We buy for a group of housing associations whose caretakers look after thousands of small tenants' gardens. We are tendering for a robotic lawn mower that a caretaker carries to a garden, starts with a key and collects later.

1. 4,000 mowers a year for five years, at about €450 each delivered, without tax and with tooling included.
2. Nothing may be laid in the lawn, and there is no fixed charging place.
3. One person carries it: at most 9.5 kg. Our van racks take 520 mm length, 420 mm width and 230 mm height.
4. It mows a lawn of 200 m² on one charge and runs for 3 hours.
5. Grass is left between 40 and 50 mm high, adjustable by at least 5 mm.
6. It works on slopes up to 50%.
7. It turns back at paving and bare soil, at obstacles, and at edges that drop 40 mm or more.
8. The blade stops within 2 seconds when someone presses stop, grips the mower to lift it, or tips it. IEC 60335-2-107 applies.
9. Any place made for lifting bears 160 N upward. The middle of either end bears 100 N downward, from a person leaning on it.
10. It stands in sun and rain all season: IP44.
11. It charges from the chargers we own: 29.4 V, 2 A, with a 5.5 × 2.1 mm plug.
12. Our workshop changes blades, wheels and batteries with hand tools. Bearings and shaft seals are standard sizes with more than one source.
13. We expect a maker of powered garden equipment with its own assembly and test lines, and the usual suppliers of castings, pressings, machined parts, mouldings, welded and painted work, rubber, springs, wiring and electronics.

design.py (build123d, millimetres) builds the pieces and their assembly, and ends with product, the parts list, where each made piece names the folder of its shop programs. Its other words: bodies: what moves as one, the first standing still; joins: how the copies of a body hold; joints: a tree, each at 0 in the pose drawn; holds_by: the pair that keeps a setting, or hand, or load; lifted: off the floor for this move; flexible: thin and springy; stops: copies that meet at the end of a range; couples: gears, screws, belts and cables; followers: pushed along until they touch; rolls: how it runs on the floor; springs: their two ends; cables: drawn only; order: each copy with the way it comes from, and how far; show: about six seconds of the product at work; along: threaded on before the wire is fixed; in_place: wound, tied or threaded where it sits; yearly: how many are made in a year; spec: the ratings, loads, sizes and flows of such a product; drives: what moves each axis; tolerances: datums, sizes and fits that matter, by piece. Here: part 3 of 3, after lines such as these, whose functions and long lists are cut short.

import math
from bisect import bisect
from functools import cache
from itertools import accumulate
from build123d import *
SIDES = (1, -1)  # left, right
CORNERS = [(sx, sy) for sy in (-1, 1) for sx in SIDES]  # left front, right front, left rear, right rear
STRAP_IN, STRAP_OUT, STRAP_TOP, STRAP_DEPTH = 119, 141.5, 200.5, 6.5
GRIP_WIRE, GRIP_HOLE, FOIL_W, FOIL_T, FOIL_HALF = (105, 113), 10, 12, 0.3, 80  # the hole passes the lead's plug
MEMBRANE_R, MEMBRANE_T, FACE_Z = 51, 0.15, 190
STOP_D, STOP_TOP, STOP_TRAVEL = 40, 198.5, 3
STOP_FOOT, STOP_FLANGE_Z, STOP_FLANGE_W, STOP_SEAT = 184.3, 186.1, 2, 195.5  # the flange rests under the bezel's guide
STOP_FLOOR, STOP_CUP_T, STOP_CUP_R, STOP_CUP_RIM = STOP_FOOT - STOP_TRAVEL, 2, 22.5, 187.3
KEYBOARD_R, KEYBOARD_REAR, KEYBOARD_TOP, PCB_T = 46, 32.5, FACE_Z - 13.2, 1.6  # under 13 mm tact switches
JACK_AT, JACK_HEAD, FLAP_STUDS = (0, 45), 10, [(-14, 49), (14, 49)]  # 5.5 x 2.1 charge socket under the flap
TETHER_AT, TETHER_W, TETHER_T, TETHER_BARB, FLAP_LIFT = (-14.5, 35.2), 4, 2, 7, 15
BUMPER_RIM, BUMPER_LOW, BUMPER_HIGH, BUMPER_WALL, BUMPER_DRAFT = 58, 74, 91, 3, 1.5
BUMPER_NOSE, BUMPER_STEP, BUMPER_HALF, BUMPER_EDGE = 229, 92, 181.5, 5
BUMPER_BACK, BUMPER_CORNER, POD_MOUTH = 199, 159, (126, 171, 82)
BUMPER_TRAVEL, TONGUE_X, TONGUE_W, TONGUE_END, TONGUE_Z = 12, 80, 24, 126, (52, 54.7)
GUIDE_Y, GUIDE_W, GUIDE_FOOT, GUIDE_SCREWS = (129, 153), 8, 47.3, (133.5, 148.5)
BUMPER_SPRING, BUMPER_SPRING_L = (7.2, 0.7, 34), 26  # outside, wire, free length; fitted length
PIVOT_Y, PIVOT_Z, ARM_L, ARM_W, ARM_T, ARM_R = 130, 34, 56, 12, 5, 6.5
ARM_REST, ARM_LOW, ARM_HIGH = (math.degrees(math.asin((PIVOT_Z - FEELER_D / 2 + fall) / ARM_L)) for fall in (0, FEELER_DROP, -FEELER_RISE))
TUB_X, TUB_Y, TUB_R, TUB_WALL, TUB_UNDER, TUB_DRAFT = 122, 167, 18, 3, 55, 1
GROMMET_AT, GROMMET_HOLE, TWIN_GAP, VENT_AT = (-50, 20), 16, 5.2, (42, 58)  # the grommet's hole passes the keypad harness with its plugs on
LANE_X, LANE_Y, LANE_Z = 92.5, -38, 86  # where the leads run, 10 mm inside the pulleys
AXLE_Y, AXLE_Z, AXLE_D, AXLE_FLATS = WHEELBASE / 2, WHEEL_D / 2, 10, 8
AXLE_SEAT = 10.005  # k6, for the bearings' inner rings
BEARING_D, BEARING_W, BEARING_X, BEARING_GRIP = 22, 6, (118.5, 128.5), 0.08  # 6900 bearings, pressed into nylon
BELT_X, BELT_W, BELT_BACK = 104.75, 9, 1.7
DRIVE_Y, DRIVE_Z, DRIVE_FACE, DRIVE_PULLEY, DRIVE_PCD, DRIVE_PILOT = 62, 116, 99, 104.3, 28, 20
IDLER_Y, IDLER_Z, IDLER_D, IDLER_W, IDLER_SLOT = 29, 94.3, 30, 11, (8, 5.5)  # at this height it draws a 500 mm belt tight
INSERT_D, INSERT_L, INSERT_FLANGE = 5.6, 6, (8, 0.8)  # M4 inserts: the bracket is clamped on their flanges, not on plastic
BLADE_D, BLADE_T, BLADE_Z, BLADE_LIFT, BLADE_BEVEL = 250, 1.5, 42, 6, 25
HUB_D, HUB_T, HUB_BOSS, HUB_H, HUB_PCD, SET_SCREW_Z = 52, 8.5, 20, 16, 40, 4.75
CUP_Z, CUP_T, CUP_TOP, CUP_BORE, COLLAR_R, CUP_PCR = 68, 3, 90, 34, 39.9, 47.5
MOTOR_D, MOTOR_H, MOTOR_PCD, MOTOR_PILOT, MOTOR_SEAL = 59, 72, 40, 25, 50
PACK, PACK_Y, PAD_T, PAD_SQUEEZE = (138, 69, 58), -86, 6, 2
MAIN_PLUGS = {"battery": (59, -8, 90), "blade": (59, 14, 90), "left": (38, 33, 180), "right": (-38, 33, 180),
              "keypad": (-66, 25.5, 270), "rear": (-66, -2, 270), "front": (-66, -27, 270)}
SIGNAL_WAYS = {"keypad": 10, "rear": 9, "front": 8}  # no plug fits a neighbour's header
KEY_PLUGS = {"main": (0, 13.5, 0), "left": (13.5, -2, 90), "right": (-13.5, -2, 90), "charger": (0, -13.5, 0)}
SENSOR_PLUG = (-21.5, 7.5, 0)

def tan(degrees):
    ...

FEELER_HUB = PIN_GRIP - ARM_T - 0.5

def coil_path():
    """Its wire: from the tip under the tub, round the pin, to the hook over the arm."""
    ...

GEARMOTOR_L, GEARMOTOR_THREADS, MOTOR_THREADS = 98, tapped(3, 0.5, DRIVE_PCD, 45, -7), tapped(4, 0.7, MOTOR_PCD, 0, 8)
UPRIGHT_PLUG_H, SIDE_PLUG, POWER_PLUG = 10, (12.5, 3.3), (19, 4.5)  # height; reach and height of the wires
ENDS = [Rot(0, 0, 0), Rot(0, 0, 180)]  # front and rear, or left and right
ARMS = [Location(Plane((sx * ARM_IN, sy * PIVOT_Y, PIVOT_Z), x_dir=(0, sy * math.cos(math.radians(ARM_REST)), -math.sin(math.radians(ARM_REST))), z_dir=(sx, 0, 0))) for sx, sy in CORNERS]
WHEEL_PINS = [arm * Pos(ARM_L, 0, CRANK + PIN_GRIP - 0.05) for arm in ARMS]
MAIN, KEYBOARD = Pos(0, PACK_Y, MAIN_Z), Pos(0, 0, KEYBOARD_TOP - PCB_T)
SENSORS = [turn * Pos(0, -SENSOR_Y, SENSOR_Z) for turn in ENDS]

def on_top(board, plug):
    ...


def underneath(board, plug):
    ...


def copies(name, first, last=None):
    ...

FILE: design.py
def made(folder, material, finish, **more):
    return {"folder": folder, "material": material, "finish": finish, **more}


def bought(name, material, finish, grams, **more):
    return {"bought": name, "material": material, "finish": finish, "grams": grams, **more}


def put(names, way=(0, 0, 1), travel=60):
    return {"put": [names] if isinstance(names, str) else names, "from": list(way), "travel": travel}


def first(name):
    return {"put": [name]}


def point(place, *at):
    return list((place * Pos(*at)).position)


def lead(d, colour, *corners):
    """A cable on the frame through these corners, each rounded to a little over three diameters."""
    points, r = [Vector(*c) for c in corners], 3.2 * d
    ways = [(b - a).normalized() for a, b in zip(points, points[1:])]
    through = [(points[0], ways[0])]
    for corner, before, after in zip(points[1:], ways, ways[1:]):
        back = r * tan(before.get_angle(after) / 2)
        through += [(corner - before * back, before), (corner + after * back, after)]
    through.append((points[-1], ways[-1]))
    through = [(p, w) for k, (p, w) in enumerate(through) if k == 0 or (p - through[k - 1][0]).length > 0.5]
    return {"d": d, "finish": colour + " plastic", "through": [["frame", [round(v, 2) for v in p], [round(v, 3) for v in w]] for p, w in through]}


def mouth(name, out=0, aside=0):
    """Where the wires leave a plug of the main board, or so much further out."""
    reach, high = POWER_PLUG if name in ("battery", "blade") else SIDE_PLUG
    return point(on_top(MAIN, MAIN_PLUGS[name]), aside, -reach - out, high)


def key_mouth(name, out=0, aside=0):
    return point(underneath(KEYBOARD, KEY_PLUGS[name]), aside, 0, UPRIGHT_PLUG_H + out)


def sensor_mouth(end, out=0):
    return point(on_top(SENSORS[end], SENSOR_PLUG), 0, 0, UPRIGHT_PLUG_H + out)


def battery_lead(pin, colour):
    """The three leads lie one over another in their fork, and rise to the plug side by side."""
    x, z, end = 50 - 6 * pin, LANE_Z + 4 + 4 * pin, mouth("battery", 0, 4 * pin)
    return lead(2.2, colour, (x, PACK_Y + PACK[1] / 2, z), (x, LANE_Y, z), (LANE_X, LANE_Y, z), (LANE_X, end[1], z), (LANE_X, *end[1:]), end)


def blade_lead(s, colour):
    end = mouth("blade", 0, -2 * s)
    return lead(2.2, colour, (MOTOR_D / 2, 2 * s, end[2]), (LANE_X + 2 * s, 2 * s, end[2]), (LANE_X + 2 * s, *end[1:]), end)


def charge_lead(s, colour):
    (_, y), (_, end) = JACK_AT, KEY_PLUGS["charger"][:2]
    return lead(1.6, colour, (1.5 * s, y, FACE_Z - 13), (1.5 * s, y, 161), (20 * s, 22, 160), (20 * s, end, 158), key_mouth("charger", 7.5, 1.25 * s), key_mouth("charger", 0, 1.25 * s))


def keypad_lead(s, colour):
    """The signal lead and the charge lead run side by side from one plug to the other, with a loop of slack over the lid."""
    (x, y), (lane, _, z) = GROMMET_AT, mouth("keypad", 16.5)
    points = [Vector(*c) for c in (mouth("keypad"), mouth("keypad", 16.5), (lane, -32, z), (x, -5, 129), (x, y, 129), (x, y, 165.5), (x, 108, 163), (50, 108, 160), (50, 78, 158), (0, 66, 153), key_mouth("main", 12.4), key_mouth("main"))]
    sides = []
    for a, b in zip(points, points[1:]):
        side = Vector(a.Y - b.Y, b.X - a.X)
        sides.append(side.normalized() if side.length > 0.01 else sides[-1])
    return lead(3.8, colour, *[p + (a + b) * (s * TWIN_GAP / 2 / (1 + a.dot(b))) for p, a, b in zip(points, sides[:1] + sides, sides + sides[-1:])])


def grip_lead(s, name):
    x, (hx, hy) = s * (STRAP_IN + STRAP_OUT) / 2, GRIP_WIRE
    return lead(1, "white", (x, FOIL_HALF - 2, 181.9), (x, 96, 173.8), (x, 105.5, 164), (s * 113, 105.5, 164), (s * hx, hy, 164), (s * hx, hy, 152.6), (s * 62, 80, 152.6), (s * 62, 42, 153.5), (s * 30, 10, 156), key_mouth(name, 9), key_mouth(name))


NAMES = ["left front", "right front", "left rear", "right rear"]
OUTWARD, INWARD, UP, BELOW = [(sx, 0, 0) for sx, _ in CORNERS], [(-sx, 0, 0) for sx, _ in CORNERS], (0, 0, 1), (0, 0, -1)
FEELER_SPRINGS = ["Left-hand feeler spring-1", "Right-hand feeler spring-1", "Right-hand feeler spring-2", "Left-hand feeler spring-2"]
SIGNAL_PLUGS = ["Keypad plug", "Rear sensor plug", "Front sensor plug"]
MAIN_HEADERS = ["Battery plug-1", "Blade plug-1", *copies("Motor plug", 1, 2), *[plug + "-1" for plug in SIGNAL_PLUGS]]
KEY_HEADERS = ["Upright 10-way plug-1", *copies("Upright 3-way plug", 1, 2), "Upright 2-way plug-1"]
BLACK, MATT, STAINLESS, WHITE = "#111113 plastic", "#1e1f21 plastic", "stainless steel", "#ece7d8 plastic"
GEARMOTOR = "brushed DC motor 36 mm (545), 24 V 15 W, with 139:1 planetary gearhead, 38 rpm, Hall encoder and suppression capacitors"
BLADE_MOTOR = "brushed DC motor 59 mm, 24 V 100 W, 4000 rpm, sealed ball bearings, with suppression capacitors"
BEARING = "sealed ball bearing 6900-2RS C3, 10 x 22 x 6"
IDLER = "smooth belt idler 30 x 11 on sealed ball bearings, with tapped stud"
STOP_SWITCH = "sealed push switch 7 x 7, IP67, normally closed, opens at 0.5 mm of 3 mm travel, 30 V 0.1 A"
LONG_SCREW, SHORT_SCREW = {"bought": "TAPPING 3.5x13", "finish": STAINLESS}, {"bought": "TAPPING 3.5x9.5", "finish": STAINLESS}


def axle_steps(k):
    """The axle is pressed in against an anvil on the inner bearing's inner ring; the spacer backs the outer one's, so the balls carry nothing."""
    n, out, inside = k + 1, OUTWARD[k], INWARD[k]
    rings = [[f"Bearing outer ring-{b}", f"Bearing inner ring-{b}"] for b in (2 * n - 1, 2 * n)]
    return [{"group": f"{NAMES[k]} axle", "steps": [first(f"Bearing carrier-{n}"), put(rings[0], inside, 15), put(f"Bearing spacer-{n}", out, 25), put(rings[1], out, 25), put(f"Axle-{n}", out), put(f"Axle clip-{n}", UP, 20),
                                                   put(f"Lip seal-{n}", out, 30), put(f"Carrier O-ring-{n}", inside, 40)]},
            put(f"@{NAMES[k]} axle", out, 45), put(copies("Carrier screw", 3 * n - 2, 3 * n), out, 30), put(f"Pulley-{n}", inside, 18)]


def drive_steps(k):
    """Without the idler the belt has 30 mm of slack. It slides onto the axle pulleys' open ends and is lifted over the motor's while the bracket is loose; flanges and idler follow."""
    n, out, inside, side = k + 1, OUTWARD[k], INWARD[k], NAMES[k].split()[0]
    return [{"group": side + " gearmotor", "steps": [first(f"{side.title()} motor bracket-1"), put([f"Gearmotor-{n}", f"Gearmotor shaft-{n}"], inside, 30), put(copies("Gearmotor screw, thread lock", 4 * n - 3, 4 * n), out, 30),
                                                     put(f"Pulley-{n + 4}", out, 20), put(f"Pulley clip-{n + 4}", UP, 25)]},
            put(f"@{side} gearmotor"), {"put": [f"Belt-{n}"], "in_place": "wound"}, put(copies("Bracket screw, thread lock", 4 * n - 3, 4 * n), UP, 80),
            {"put": [f"Pulley flange-{n}", f"Pulley flange-{n + 2}"], "path": [[10 * inside[0], 0, 0], [0, 14, 0], [0, 0, 80]]}, put([f"Pulley clip-{n}", f"Pulley clip-{n + 2}"], UP, 50),
            put([f"Idler stud-{n}", f"Idler roller-{n}"]), put(f"Idler washer-{n}", inside, 15), put(f"Idler screw, thread lock-{n}", inside, 20)]


def feeler_steps(k):
    n, out, name = k + 1, OUTWARD[k], NAMES[k] + " feeler"
    side = Vector(point(ARMS[k], 0, -1, 0)) - ARMS[k].position
    return [{"group": name, "steps": [first(f"Feeler arm-{n}"), put([f"Feeler bush-{n}", f"Feeler magnet-{n}"], out, 15), put(f"Feeler wheel-{n}", out, 10), put(f"Feeler pin-{n + 4}", out, 25),
                                      put(f"Pin clip-{n + 4}", side, 12), put(FEELER_SPRINGS[k], INWARD[k], 12)]},
            put("@" + name, BELOW, 30), put(f"Feeler pin-{n}", out, 25), put(f"Pin clip-{n}", BELOW, 15)]


def bumper_steps(k):
    n, name = k + 1, ("front", "rear")[k] + " bumper"
    return [{"group": name, "steps": [first(f"Bumper-{n}"), *(put(copies(piece, 2 * n - 1, 2 * n), UP, 40) for piece in ("Bumper magnet", "Magnet screw"))]}, {"put": ["@" + name], "path": [[0, 0, -8.5], [0, -100 * SIDES[k], 0]]},
            put(copies("Bumper spring", 2 * n - 1, 2 * n), BELOW, 20), put(copies("Bumper keeper", 2 * n - 1, 2 * n), BELOW, 20), put(copies("Keeper screw", 4 * n - 3, 4 * n), BELOW, 25)]


def sensor_steps(k):
    n, name = k + 1, ("front", "rear")[k] + " sensors"
    combs = [step for e in range(3 * n - 2, 3 * n + 1) for step in (
        {"group": f"electrode {e}", "steps": [first(f"Grass electrode-{e}"), put(f"Electrode stud-{e}", BELOW, 20), put(f"Electrode O-ring-{e}", UP, 20)]}, put(f"@electrode {e}", BELOW, 40))]
    return [{"group": name, "steps": [first(f"Sensor board-{n}"), put(f"Upright 8-way plug-{n}", UP, 15)]}, put("@" + name), *combs, put(copies("Electrode nut", 3 * n - 2, 3 * n), UP, 50)]


product = {
    "name": "Robotic lawn mower with four driven wheels",
    "yearly": 4000,
    "pieces": {
        "Tub": made("tub", "PP-GF30", MATT),
        "Lid": made("lid", "PP", "#2b2c2e plastic"),
        "Rim gasket": made("rim_gasket", "foam", "dark grey foam"),
        "Shell": made("shell", "ASA", BLACK),
        "Handle": made("handle", "PA6-GF30", "#2a2b2e plastic"),
        "Handle cover": made("handle_cover", "PA6-GF30", "#2a2b2e plastic"),
        "Keypad bezel": made("keypad_bezel", "ASA", BLACK),
        "Keypad gasket": made("keypad_gasket", "foam", "black foam"),
        "Key membrane": made("key_membrane", "PET", "#26272a plastic", flexible=True),
        "Socket flap": made("socket_flap", "TPE", "#2a2b2e plastic"),
        "Stop cap": made("stop_cap", "ASA", "#d8101e plastic"),
        "Stop cup": made("stop_cup", "ASA", BLACK),
        "Stop spring": made("stop_spring", "stainless steel 304", STAINLESS),
        "Keypad board": made("keypad_board", "FR4", "green"),
        "Bumper": made("bumper", "PP", MATT),
        "Bumper spring": made("bumper_spring", "stainless steel 304", STAINLESS),
        "Bumper keeper": made("bumper_keeper", "stainless steel 304", STAINLESS),
        "Feeler arm": made("feeler_arm", "stainless steel 304", STAINLESS),
        "Feeler wheel": made("feeler_wheel", "acetal (POM)", BLACK),
        "Feeler pin": made("feeler_pin", "stainless steel 304", STAINLESS),
        "Left-hand feeler spring": made("left_hand_feeler_spring", "stainless spring steel 301", STAINLESS, flexible=True),
        "Right-hand feeler spring": made("right_hand_feeler_spring", "stainless spring steel 301", STAINLESS, flexible=True),
        "Bearing carrier": made("bearing_carrier", "PA6-GF30", MATT),
        "Axle": made("axle", "stainless steel 303", STAINLESS),
        "Pulley": made("pulley", "sintered steel", "grey steel"),
        "Pulley flange": made("pulley_flange", "galvanised steel DX51D", "zinc steel"),
        "Wheel": made("wheel", "PP-GF30", MATT),
        "Wheel hub": made("wheel_hub", "sintered stainless steel", STAINLESS),
        "Tyre": made("tyre", "TPE", "black rubber"),
        "Left motor bracket": made("left_motor_bracket", "galvanised steel DX51D", "zinc steel"),
        "Right motor bracket": made("right_motor_bracket", "galvanised steel DX51D", "zinc steel"),
        "Motor cup": made("motor_cup", "aluminium A380", "aluminium"),
        "Blade hub": made("blade_hub", "aluminium 6061-T6", "aluminium"),
        "Blade": made("blade", "stainless steel 420", STAINLESS),
        "Battery strap": made("battery_strap", "galvanised steel DX51D", "zinc steel"),
        "Battery pad": made("battery_pad", "foam", "dark grey foam"),
        "Main board": made("main_board", "FR4", "green"),
        "Sensor board": made("sensor_board", "FR4", "green"),
        "Grass electrode": made("grass_electrode", "stainless steel 304", STAINLESS),
        "Gearmotor": bought(GEARMOTOR, "steel", "zinc steel", 385, threads=GEARMOTOR_THREADS),
        "Gearmotor shaft": bought(GEARMOTOR, "steel", "steel", 15),
        "Blade motor": bought(BLADE_MOTOR, "steel", "blackened steel", 730, threads=MOTOR_THREADS),
        "Blade motor shaft": bought(BLADE_MOTOR, "stainless steel", STAINLESS, 23, threads=[{"male": False, "d": 4, "pitch": 0.7, "from": [0, 0, 0], "to": [0, 0, 12]}]),
        "Battery pack": bought("lithium-ion battery pack 7S3P 18650, 25.9 V 7.5 Ah, with protection board and thermistor", "plastic", "#2b62b8 plastic", 1100),
        "Belt": bought("toothed belt HTD 500-5M-9, 5 mm pitch, glass cord", "rubber CR", "black rubber", 18),
        "Idler stud": bought(IDLER, "steel", "zinc steel", 8, threads=[{"male": False, "d": 5, "pitch": 0.8, "from": [0, 0, 0], "to": [0, 0, 9]}]),
        "Idler roller": bought(IDLER, "steel", "steel", 36),
        "Bearing spacer": bought("spacer ring 10.2 x 13 x 4", "steel", "steel", 1.6),
        "Key": bought("parallel key DIN 6885 A 2 x 2 x 16", "stainless steel", STAINLESS, 0.5),
        "Spindle washer": bought("heavy washer DIN 7349 4.3 x 12 x 1.6", "stainless steel", STAINLESS, 1.2),
        "Lip seal": bought("radial lip seal 10 x 24 x 7", "rubber NBR", "black rubber", 4),
        "V-ring": bought("V-ring shaft seal V-10A", "rubber NBR", "black rubber", 1),

        "Grommet": bought("split sealing grommet, 16 mm hole, two 3.5 mm bores", "rubber EPDM", "black rubber", 2),
        "Cable tie": bought("cable tie 2.5 x 100", "PA6", "black plastic", 0.2, flexible=True),
        "Vent": bought("membrane vent M12 x 1.5, IP68", "PA6", "grey plastic", 3, threads=[{"male": True, "d": 12, "pitch": 1.5, "from": [0, 0, 0], "to": [0, 0, -10]}]),
        "Vent O-ring": {"bought": "ORING 12x1.5"},
        "Vent nut": {"bought": "ISO4035 M12x1.5"},
        "Grip foil": bought("self-adhesive copper foil tape 12 mm", "copper", "copper", 2),
        "Feeler bush": bought("flanged bronze bush 4 x 7 x 12", "phosphor bronze", "bronze", 3),
        "Light pipe": bought("light pipe 3 x 12", "PC", "clear", 0.1),
        "Charge socket": {"bought": "JACK 5.5x2.1"},
        "Socket nut": {"bought": "ISO4035 M8x1"},
        "Stop switch": bought(STOP_SWITCH, "plastic", "grey plastic", 0.8),
        "Stop switch plunger": bought(STOP_SWITCH, "plastic", "blue plastic", 0.1),
        **{f"Upright {ways}-way plug": bought(f"JST XH {ways}-way upright header with keyed plug, 3 A", "PA6", WHITE, ways / 4) for ways in (2, 3, 8, 10)},
        **{plug: bought(f"JST XH {ways}-way side-entry header with keyed plug, 3 A", "PA6", WHITE, ways / 4) for plug, ways in zip(SIGNAL_PLUGS, SIGNAL_WAYS.values())},
        "Motor plug": bought("JST XH 6-way side-entry header with keyed plug, 3 A", "PA6", WHITE, 1.6),
        "Battery plug": bought("JST VH 3-way side-entry header with latched plug, 10 A", "PA6", WHITE, 3),
        "Blade plug": bought("JST VH 2-way side-entry header with latched plug, 10 A", "PA6", WHITE, 2),
        "Bearing outer ring": bought(BEARING, "steel", "steel", 6),
        "Bearing inner ring": bought(BEARING, "steel", "steel", 3.5),
        "Carrier O-ring": {"bought": "ORING 28x1.5"},
        "Electrode O-ring": {"bought": "ORING 4x1.5"},
        "Motor O-ring": {"bought": "ORING 50x1.5"},
        "Cup O-ring": {"bought": "ORING 80x2"},
        "Bumper magnet": bought("ring magnet NdFeB 10 x 4 x 5, nickel plated", "steel", "chrome", 2.5),
        "Feeler magnet": {"bought": "MAGNET 6x5"},
        "Pin clip": {"bought": "DIN6799 3.2", "flexible": True, "finish": STAINLESS},
        "Pulley clip": {"bought": "DIN6799 6", "flexible": True},
        "Axle clip": {"bought": "DIN6799 8", "flexible": True},
        "Standoff": {"bought": "STANDOFF M3x6"},
        "Insert": bought("knurled brass heat-set insert M4 x 6 with flange", "brass", "brass", 1, threads=[{"male": False, "d": 4, "pitch": 0.7, "from": [0, 0, 0], "to": [0, 0, -INSERT_L - INSERT_FLANGE[1]]}]),
        "Board screw, thread lock": {"bought": "ISO7045 M3x6"},
        "Washer": {"bought": "ISO7089 M4", "finish": STAINLESS},
        "Idler washer": {"bought": "ISO7089 M5", "finish": STAINLESS},
        "Gearmotor screw, thread lock": {"bought": "ISO7380 M3x8", "finish": STAINLESS},
        **{f"{name} screw, thread lock": {"bought": "ISO7380 M4x8", "finish": STAINLESS} for name in ("Motor", "Bracket")},
        **{f"{name} screw, thread lock": {"bought": "ISO7380 M4x12", "finish": STAINLESS} for name in ("Wheel", "Spindle")},
        "Electrode stud": {"bought": "STUD M4x16", "finish": STAINLESS},
        "Electrode nut": {"bought": "ISO10511 M4", "finish": STAINLESS},
        **{f"{name} screw, thread lock": {"bought": "ISO7380 M5x10", "finish": STAINLESS} for name in ("Blade", "Idler")},
        "Height set screw, thread lock": {"bought": "ISO4026 M4x16", "finish": STAINLESS},
        **{f"{name} screw": LONG_SCREW for name in ("Lid", "Shell", "Handle", "Bezel", "Keypad", "Magnet", "Carrier", "Cup")},
        **{f"{name} screw": SHORT_SCREW for name in ("Keeper", "Strap")},
    },
    "bodies": {
        "frame": ["Tub-1"],
        **{f"{side} drive": [f"Gearmotor shaft-{n}", f"Pulley-{n + 4}", f"Pulley clip-{n + 4}"] for n, side in ((1, "left"), (2, "right"))},
        **{f"{name} wheel": [f"{piece}-{n}" for piece in ("Axle", "Axle clip", "Bearing spacer", "Pulley", "Pulley flange", "Pulley clip", "Wheel", "Wheel hub", "Tyre", "Washer", "Wheel screw, thread lock")] + copies("Bearing inner ring", 2 * n - 1, 2 * n)
           for n, name in enumerate(NAMES, 1)},
        **{f"{side} idler": [f"Idler roller-{n}"] for n, side in ((1, "left"), (2, "right"))},
        "spindle": ["Blade motor shaft-1", "Key-1", "V-ring-1", "Spindle washer-1", "Spindle screw, thread lock-1"],
        "blade": ["Blade hub-1", "Blade-1", "Height set screw, thread lock-1", *copies("Blade screw, thread lock", 1, 4)],
        **{f"{end} bumper": [f"Bumper-{n}", *copies("Bumper magnet", 2 * n - 1, 2 * n), *copies("Magnet screw", 2 * n - 1, 2 * n)] for n, end in ((1, "front"), (2, "rear"))},
        # the feelers' pins float in their holes between head and clip
        **{f"{name} feeler": [f"Feeler arm-{n}", f"Feeler bush-{n}", f"Feeler magnet-{n}", f"Feeler pin-{n + 4}", f"Pin clip-{n + 4}"] for n, name in enumerate(NAMES, 1)},
        **{f"{name} feeler wheel": [f"Feeler wheel-{n}"] for n, name in enumerate(NAMES, 1)},
        "socket flap": ["Socket flap-1"],
        "stop": ["Stop cap-1"],
        "stop switch": ["Stop switch plunger-1"],
    },
    "joins": [
        *[[f"Bearing {side} ring-{b}", f"{seat}-{(b + 1) // 2}", "press"] for b in range(1, 9) for side, seat in (("outer", "Bearing carrier"), ("inner", "Axle"))],
        *[[f"{a}-{n}", f"{b}-{n}", how] for n in range(1, 5) for a, b, how in (("Lip seal", "Bearing carrier", "press"), ("Tyre", "Wheel", "overmould"), ("Wheel", "Wheel hub", "overmould"),
                                                                              ("Feeler bush", "Feeler arm", "press"), ("Feeler magnet", "Feeler arm", "glue"))],
        *[[standoff, "Battery strap-1", "press"] for standoff in copies("Standoff", 1, 4)],
        *[[f"Electrode stud-{n}", f"Grass electrode-{n}", "press"] for n in range(1, 7)],
        *[[insert, "Tub-1", "press"] for insert in copies("Insert", 1, 8)],  # pressed in hot, so that the melt closes round the knurl
        *[[f"Grip foil-{n}", f"Handle-{n}", "glue"] for n in (1, 2)],
        *[[f"Handle cover-{n}", f"Handle-{n}", "weld"] for n in (1, 2)],  # by ultrasound; the energy ridges melt away
        # each header is drawn as one with its plug; only the header is soldered, and the plug pulls out
        *[[plug, "Main board-1", "solder"] for plug in MAIN_HEADERS],
        *[[part, "Keypad board-1", "solder"] for part in ("Stop switch-1", *KEY_HEADERS)],
        *[[f"Upright 8-way plug-{n}", f"Sensor board-{n}", "solder"] for n in (1, 2)],
        *[[part, "Keypad bezel-1", "glue"] for part in ("Key membrane-1", *copies("Light pipe", 1, 4))],
        ["Battery pad-1", "Battery strap-1", "glue"], ["Key-1", "Blade motor shaft-1", "press"],
        ["V-ring-1", "Blade motor shaft-1", "press"],  # stretched over the shaft
    ],
    "joints": [
        *[{"name": f"{side} drive", "type": "hinge", "on": "frame", "moves": f"{side} drive", "at": [sx * DRIVE_FACE, DRIVE_Y, DRIVE_Z], "axis": [1, 0, 0]} for sx, side in zip(SIDES, ("left", "right"))],
        *[{"name": f"{name} wheel", "type": "hinge", "on": "frame", "moves": f"{name} wheel", "at": [sx * BEARING_X[1], sy * AXLE_Y, AXLE_Z], "axis": [1, 0, 0]} for (sx, sy), name in zip(CORNERS, NAMES)],
        *[{"name": f"{side} idler", "type": "hinge", "on": "frame", "moves": f"{side} idler", "at": [sx * (BELT_X + BELT_W / 2), IDLER_Y, IDLER_Z], "axis": [1, 0, 0]} for sx, side in zip(SIDES, ("left", "right"))],
        {"name": "blade", "type": "hinge", "on": "frame", "moves": "spindle", "at": [0, 0, CUP_Z + CUP_T], "axis": [0, 0, -1]},
        {"name": "cutting height", "type": "slide", "on": "spindle", "moves": "blade", "at": [0, 0, BLADE_Z + HUB_H / 2], "axis": [0, 0, 1], "range": [0, BLADE_LIFT], "holds_by": ["Height set screw, thread lock-1", "Blade motor shaft-1"]},
        # hit at one corner, a bumper also rocks in the play of its guides
        *[{"name": f"{end} bumper", "type": "slide", "on": "frame", "moves": f"{end} bumper", "at": [0, -way * GUIDE_Y[1], TONGUE_Z[0]], "axis": [0, way, 0], "range": [0, BUMPER_TRAVEL]} for way, end in zip(SIDES, ("front", "rear"))],
        # in use it is the ground that falls away under a feeler, not the mower that is lifted
        *[{"name": f"{name} feeler", "type": "hinge", "on": "frame", "moves": f"{name} feeler", "at": point(arm, 0, 0, ARM_T / 2), "axis": [-sy, 0, 0], "range": [round(ARM_HIGH - ARM_REST, 1), round(ARM_LOW - ARM_REST, 1)], "lifted": True}
          for (_, sy), name, arm in zip(CORNERS, NAMES, ARMS)],
        *[{"name": f"{name} feeler wheel", "type": "hinge", "on": f"{name} feeler", "moves": f"{name} feeler wheel", "at": point(pin, 0, 0, -FEELER_HUB / 2), "axis": [1, 0, 0]} for name, pin in zip(NAMES, WHEEL_PINS)],
        *[{"name": name, "type": "slide", "on": "frame", "moves": name, "at": [0, 0, z], "axis": [0, 0, -1], "range": [0, STOP_TRAVEL]} for name, z in (("stop", FACE_Z), ("stop switch", KEYBOARD_TOP + 6))],
        {"name": "socket flap", "type": "slide", "on": "frame", "moves": "socket flap", "at": [*JACK_AT, FACE_Z], "axis": [0, 0, 1], "range": [0, FLAP_LIFT], "holds_by": "hand"},  # it is peeled off its two studs, then bent aside on its tether
    ],
    "stops": [
        {"joint": "cutting height", "at": 0, "between": ["Blade hub-1", "Spindle washer-1"]}, {"joint": "cutting height", "at": BLADE_LIFT, "between": ["Blade hub-1", "Blade motor shaft-1"]},
        *[{"joint": f"{end} bumper", "at": at, "between": [f"Bumper-{n}", "Tub-1"]} for n, end in ((1, "front"), (2, "rear")) for at in (0, BUMPER_TRAVEL)],
        *[{"joint": f"{name} feeler", "at": round(at - ARM_REST, 1), "between": [f"Feeler arm-{n}", "Tub-1"]} for n, name in enumerate(NAMES, 1) for at in (ARM_HIGH, ARM_LOW)],
        {"joint": "stop", "at": 0, "between": ["Stop cap-1", "Keypad bezel-1"]}, {"joint": "stop", "at": STOP_TRAVEL, "between": ["Stop cap-1", "Stop cup-1"]},
        *[{"joint": "socket flap", "at": at, "between": ["Socket flap-1", "Keypad bezel-1"]} for at in (0, FLAP_LIFT)],
    ],
    "couples": [{"follows": f"{name} wheel", "drive": f"{name.split()[0]} drive", "between": [f"Pulley-{k + 1}", f"Pulley-{5 + k % 2}"], "belt": f"Belt-{1 + k % 2}"} for k, name in enumerate(NAMES)]
    + [{"follows": f"{side} idler", "drive": f"{side} drive", "between": [f"Idler roller-{n}", f"Pulley-{n + 4}"], "belt": f"Belt-{n}", "crossed": True} for n, side in ((1, "left"), (2, "right"))],
    "followers": [{"joint": "stop switch", "between": ["Stop switch plunger-1", "Stop cap-1"], "toward": -1}],
    "drives": [
        *[{"joint": f"{side} drive", "by": [f"Gearmotor-{n}", f"Gearmotor shaft-{n}"], "rated": 1.8, "peak": 4, "speed": 228} for n, side in ((1, "left"), (2, "right"))],
        {"joint": "blade", "by": ["Blade motor-1", "Blade motor shaft-1"], "rated": 0.15, "peak": 0.3, "speed": 24000},
    ],
    "rolls": {"along": [0, -1, 0], "wheels": [[f"{name} wheel", f"Tyre-{n}"] for n, name in enumerate(NAMES, 1)] + [[f"{name} feeler wheel", f"Feeler wheel-{n}"] for n, name in enumerate(NAMES, 1)],
              "driven_by": "left rear wheel"},  # all four wheels drive, and it steers by skidding
    "springs": [
        {"copy": "Stop spring-1", "from": ["frame", [0, 0, STOP_FLOOR]], "to": ["stop", [0, 0, STOP_SEAT]]},
        *[{"copy": f"Bumper spring-{2 * k + j + 1}", "from": ["frame", point(turn, s * TONGUE_X, -GUIDE_Y[1], (GUIDE_FOOT + TUB_UNDER) / 2)],
           "to": [f"{end} bumper", point(turn, s * TONGUE_X, -GUIDE_Y[1] - BUMPER_SPRING_L, (GUIDE_FOOT + TUB_UNDER) / 2)]} for k, (end, turn) in enumerate(zip(("front", "rear"), ENDS)) for j, s in enumerate(SIDES)],
        *[{"copy": spring, "from": ["frame", point(arm, tip.X, sx * sy * tip.Y, tip.Z)], "to": [f"{name} feeler", point(arm, hook.X, sx * sy * hook.Y, hook.Z)]}
          for spring, name, arm, (sx, sy) in zip(FEELER_SPRINGS, NAMES, ARMS, CORNERS) for tip, *_, hook in [coil_path()]],
    ],
    # Rails: pack 25.9 V (29.4 V full), 9 A peak, through the 10 A fuse on the main board; motor rail 25.9 V, 8.4 A peak, precharged and sensed, behind the 10 A stop relay;
    #   behind the power switch, which the on/off key works, or fed by the charger: 5 V, 0.4 A from the step-down module (relay coils, gate driver), and 3.3 V, 0.15 A from the linear regulator (controller, radio, sensors, encoders).
    # Blade motor, 6 A peak: MOSFET chopper with a shunt; the stop relay's rest contact brakes it through 1 ohm; two 1 mm2 leads to the blade plug.
    # Gearmotors, 0.6 A rated, 1.2 A peak each: one DRV8871 each; the brake relay's rest contacts short their windings; 6-core lead with the Hall encoder to a motor plug.
    # Grass electrodes, bumper and feeler magnets: oscillators and three-axis Hall sensors on the sensor boards; one 8-core lead from each end to its sensor plug.
    # Stop loop: the stop switch, closed at rest, feeds the gate of the relays' driver, and a hand on a grip foil, a tilt or the charger pulls that gate down;
    #   so a push, a grip, a tilt, a live charge plug or a broken keypad lead cuts the motor rail and brakes all three motors.
    # Keys, lamps, buzzer and stop loop: keypad board; one 8-core lead through the lid's grommet, with a loop of slack.
    # Charge socket, 29.4 V 2 A: a 2 x 0.34 mm2 lead beside it, to the 3 A fuse and the charge switch on the main board; it also feeds the controller when the pack has cut off.
    "cables": [
        battery_lead(-1, "red"), battery_lead(0, "black"), battery_lead(1, "white"), blade_lead(1, "black"), blade_lead(-1, "red"),
        *[lead(3.6, "black", (s * 6, DRIVE_Y - 17, DRIVE_Z), (s * 38, 21, DRIVE_Z), mouth(name, 20), mouth(name)) for s, name in zip(SIDES, ("left", "right"))],
        lead(3.8, "grey", sensor_mouth(0), sensor_mouth(0, 22), (-LANE_X, -140, 100), (-LANE_X, -140, 120), mouth("front", 14), mouth("front")),
        lead(3.8, "grey", sensor_mouth(1), sensor_mouth(1, 14), (0, 120, LANE_Z), (0, 56, LANE_Z), (-LANE_X, 40, LANE_Z), (-LANE_X, mouth("rear")[1], LANE_Z), mouth("rear", 14), mouth("rear")),
        keypad_lead(1, "grey"), keypad_lead(-1, "black"),
        charge_lead(-1, "red"), charge_lead(1, "black"), grip_lead(1, "left"), grip_lead(-1, "right"),
    ],
    # The leads go in with the parts they end on; the keypad's harness is plugged into the keypad on the bench, and its other plug goes through the lid's hole before the split grommet
    "order": [
        first("Tub-1"), put(copies("Insert", 1, 8)),
        *[step for k in range(2) for step in sensor_steps(k)],
        *[step for k in range(4) for step in axle_steps(k)],
        *[step for k in range(2) for step in drive_steps(k)],
        {"group": "blade motor", "steps": [first("Motor cup-1"), put("Motor O-ring-1", UP, 35), put(["Blade motor-1", "Blade motor shaft-1"], UP, 70), put(copies("Motor screw, thread lock", 1, 4), BELOW, 35), put("V-ring-1", BELOW, 35),
                                           put("Key-1", (1, 0, 0), 15), put("Cup O-ring-1", BELOW, 35)]},
        put("@blade motor", UP, 110), put(copies("Cup screw", 1, 4), UP, 85),
        put("Battery pack-1", UP, 90),
        {"group": "strap", "steps": [first("Battery strap-1"), put(copies("Standoff", 1, 4), BELOW), put("Battery pad-1", BELOW)]},
        put("@strap", UP, 85), put(copies("Strap screw", 1, 4), UP, 85),
        {"group": "main board", "steps": [first("Main board-1"), put(MAIN_HEADERS, UP, 15)]},
        put("@main board", UP, 30), put(copies("Board screw, thread lock", 1, 4), UP, 30),
        {"group": "lid", "steps": [first("Lid-1"), put("Rim gasket-1", BELOW, 15), put(["Grommet-1", "Vent O-ring-1"], UP, 15), put("Vent-1", UP, 15), put("Vent nut-1", BELOW, 50),
                                   {"put": ["Cable tie-1"], "in_place": "tied"}]},
        put("@lid"), put(copies("Lid screw", 1, 8)),
        *[step for k in range(4) for step in feeler_steps(k)],
        # each wheel is moulded round its hub and each tyre onto its wheel, not pushed on
        *[step for k, n in enumerate(range(1, 5)) for step in ({"group": f"{NAMES[k]} wheel", "steps": [first(f"Wheel-{n}"), put(f"Tyre-{n}", OUTWARD[k], 35), put(f"Wheel hub-{n}", INWARD[k], 30)]}, put(f"@{NAMES[k]} wheel", OUTWARD[k]),
                                                             put(f"Washer-{n}", OUTWARD[k], 25), put(f"Wheel screw, thread lock-{n}", OUTWARD[k], 35))],
        *[step for k in range(2) for step in bumper_steps(k)],
        {"group": "keypad board", "steps": [first("Keypad board-1"), put(["Stop switch-1", "Stop switch plunger-1"], UP, 15), put(KEY_HEADERS, BELOW, 15)]},
        {"group": "keypad", "steps": [first("Keypad bezel-1"), put("Charge socket-1", UP, 30), put("Socket nut-1", BELOW, 25), put(copies("Light pipe", 1, 4), UP, 20), put("Key membrane-1", UP, 20), put("Socket flap-1", UP, 35), put("Stop cap-1", BELOW, 30),
                                      put("Stop spring-1", BELOW, 30), put("Stop cup-1", BELOW, 25), put("@keypad board", BELOW, 25), put(copies("Keypad screw", 1, 3), BELOW, 25), put("Keypad gasket-1", BELOW, 30)]},
        *[{"group": f"handle {n}", "steps": [first(f"Handle-{n}"), put(f"Grip foil-{n}", BELOW, 45), put(f"Handle cover-{n}", BELOW, 45)]} for n in (1, 2)],
        {"group": "shell", "steps": [first("Shell-1"), put("@handle 1", UP, 40), put("@handle 2", UP, 40), put(copies("Handle screw", 1, 8), BELOW, 100), put("@keypad", UP, 40), put(copies("Bezel screw", 1, 4), BELOW, 110)]},
        put("@shell", UP, 100), put(copies("Shell screw", 1, 6), BELOW, 120),
        {"group": "blade", "steps": [first("Blade hub-1"), put("Blade-1", BELOW, 10), put(copies("Blade screw, thread lock", 1, 4), BELOW, 15), put("Height set screw, thread lock-1", (-1, 0, 0), 30)]},
        put("@blade", BELOW), put("Spindle washer-1", BELOW, 45), put("Spindle screw, thread lock-1", BELOW, 55),
    ],
    "show": [
        {"move": {"cutting height": BLADE_LIFT}, "seconds": 0.5},
        {"move": {"blade": 1080, "left drive": 300, "right drive": 300}, "seconds": 1.6, "steady": True},
        {"move": {"blade": 1260, "front bumper": BUMPER_TRAVEL}, "seconds": 0.3, "steady": True},
        {"move": {"blade": 1980, "left drive": 100, "right drive": 100, "front bumper": 0}, "seconds": 1.1, "steady": True},
        {"move": {"blade": 2700, "left drive": 280, "right drive": 280, "left front feeler": -20, "right front feeler": -20}, "seconds": 1, "steady": True},
        {"move": {"blade": 3420, "left drive": 460, "right drive": 460, "left front feeler": 0, "right front feeler": 0}, "seconds": 1, "steady": True},
        {"move": {"stop": STOP_TRAVEL}, "seconds": 0.3}, {"move": {"stop": 0}, "seconds": 0.3},
    ],
    "spec": {"size": [360, 440, 200], "grams": 8200, "volts": 25.9, "watts": 60, "run_hours": 3, "ip": 44, "use": "outdoor", "rpm": 4000,
             "loads": [{"on": "Handle-1", "newtons": 160, "way": [0, 0, 1], "at": [(STRAP_IN + STRAP_OUT) / 2, 0, STRAP_TOP]},
                       {"on": "Bumper-1", "newtons": 100, "way": [0, 0, -1], "at": [0, -(BUMPER_NOSE + BUMPER_BACK) / 2, BUMPER_LOW]}]},
    "tolerances": {"Axle": {"features": [{"at": [0, 0, BEARING_X[1] + BEARING_W / 2], "d": AXLE_SEAT, "size": [-0.004, 0.005], "ra": 0.8}]}},
}
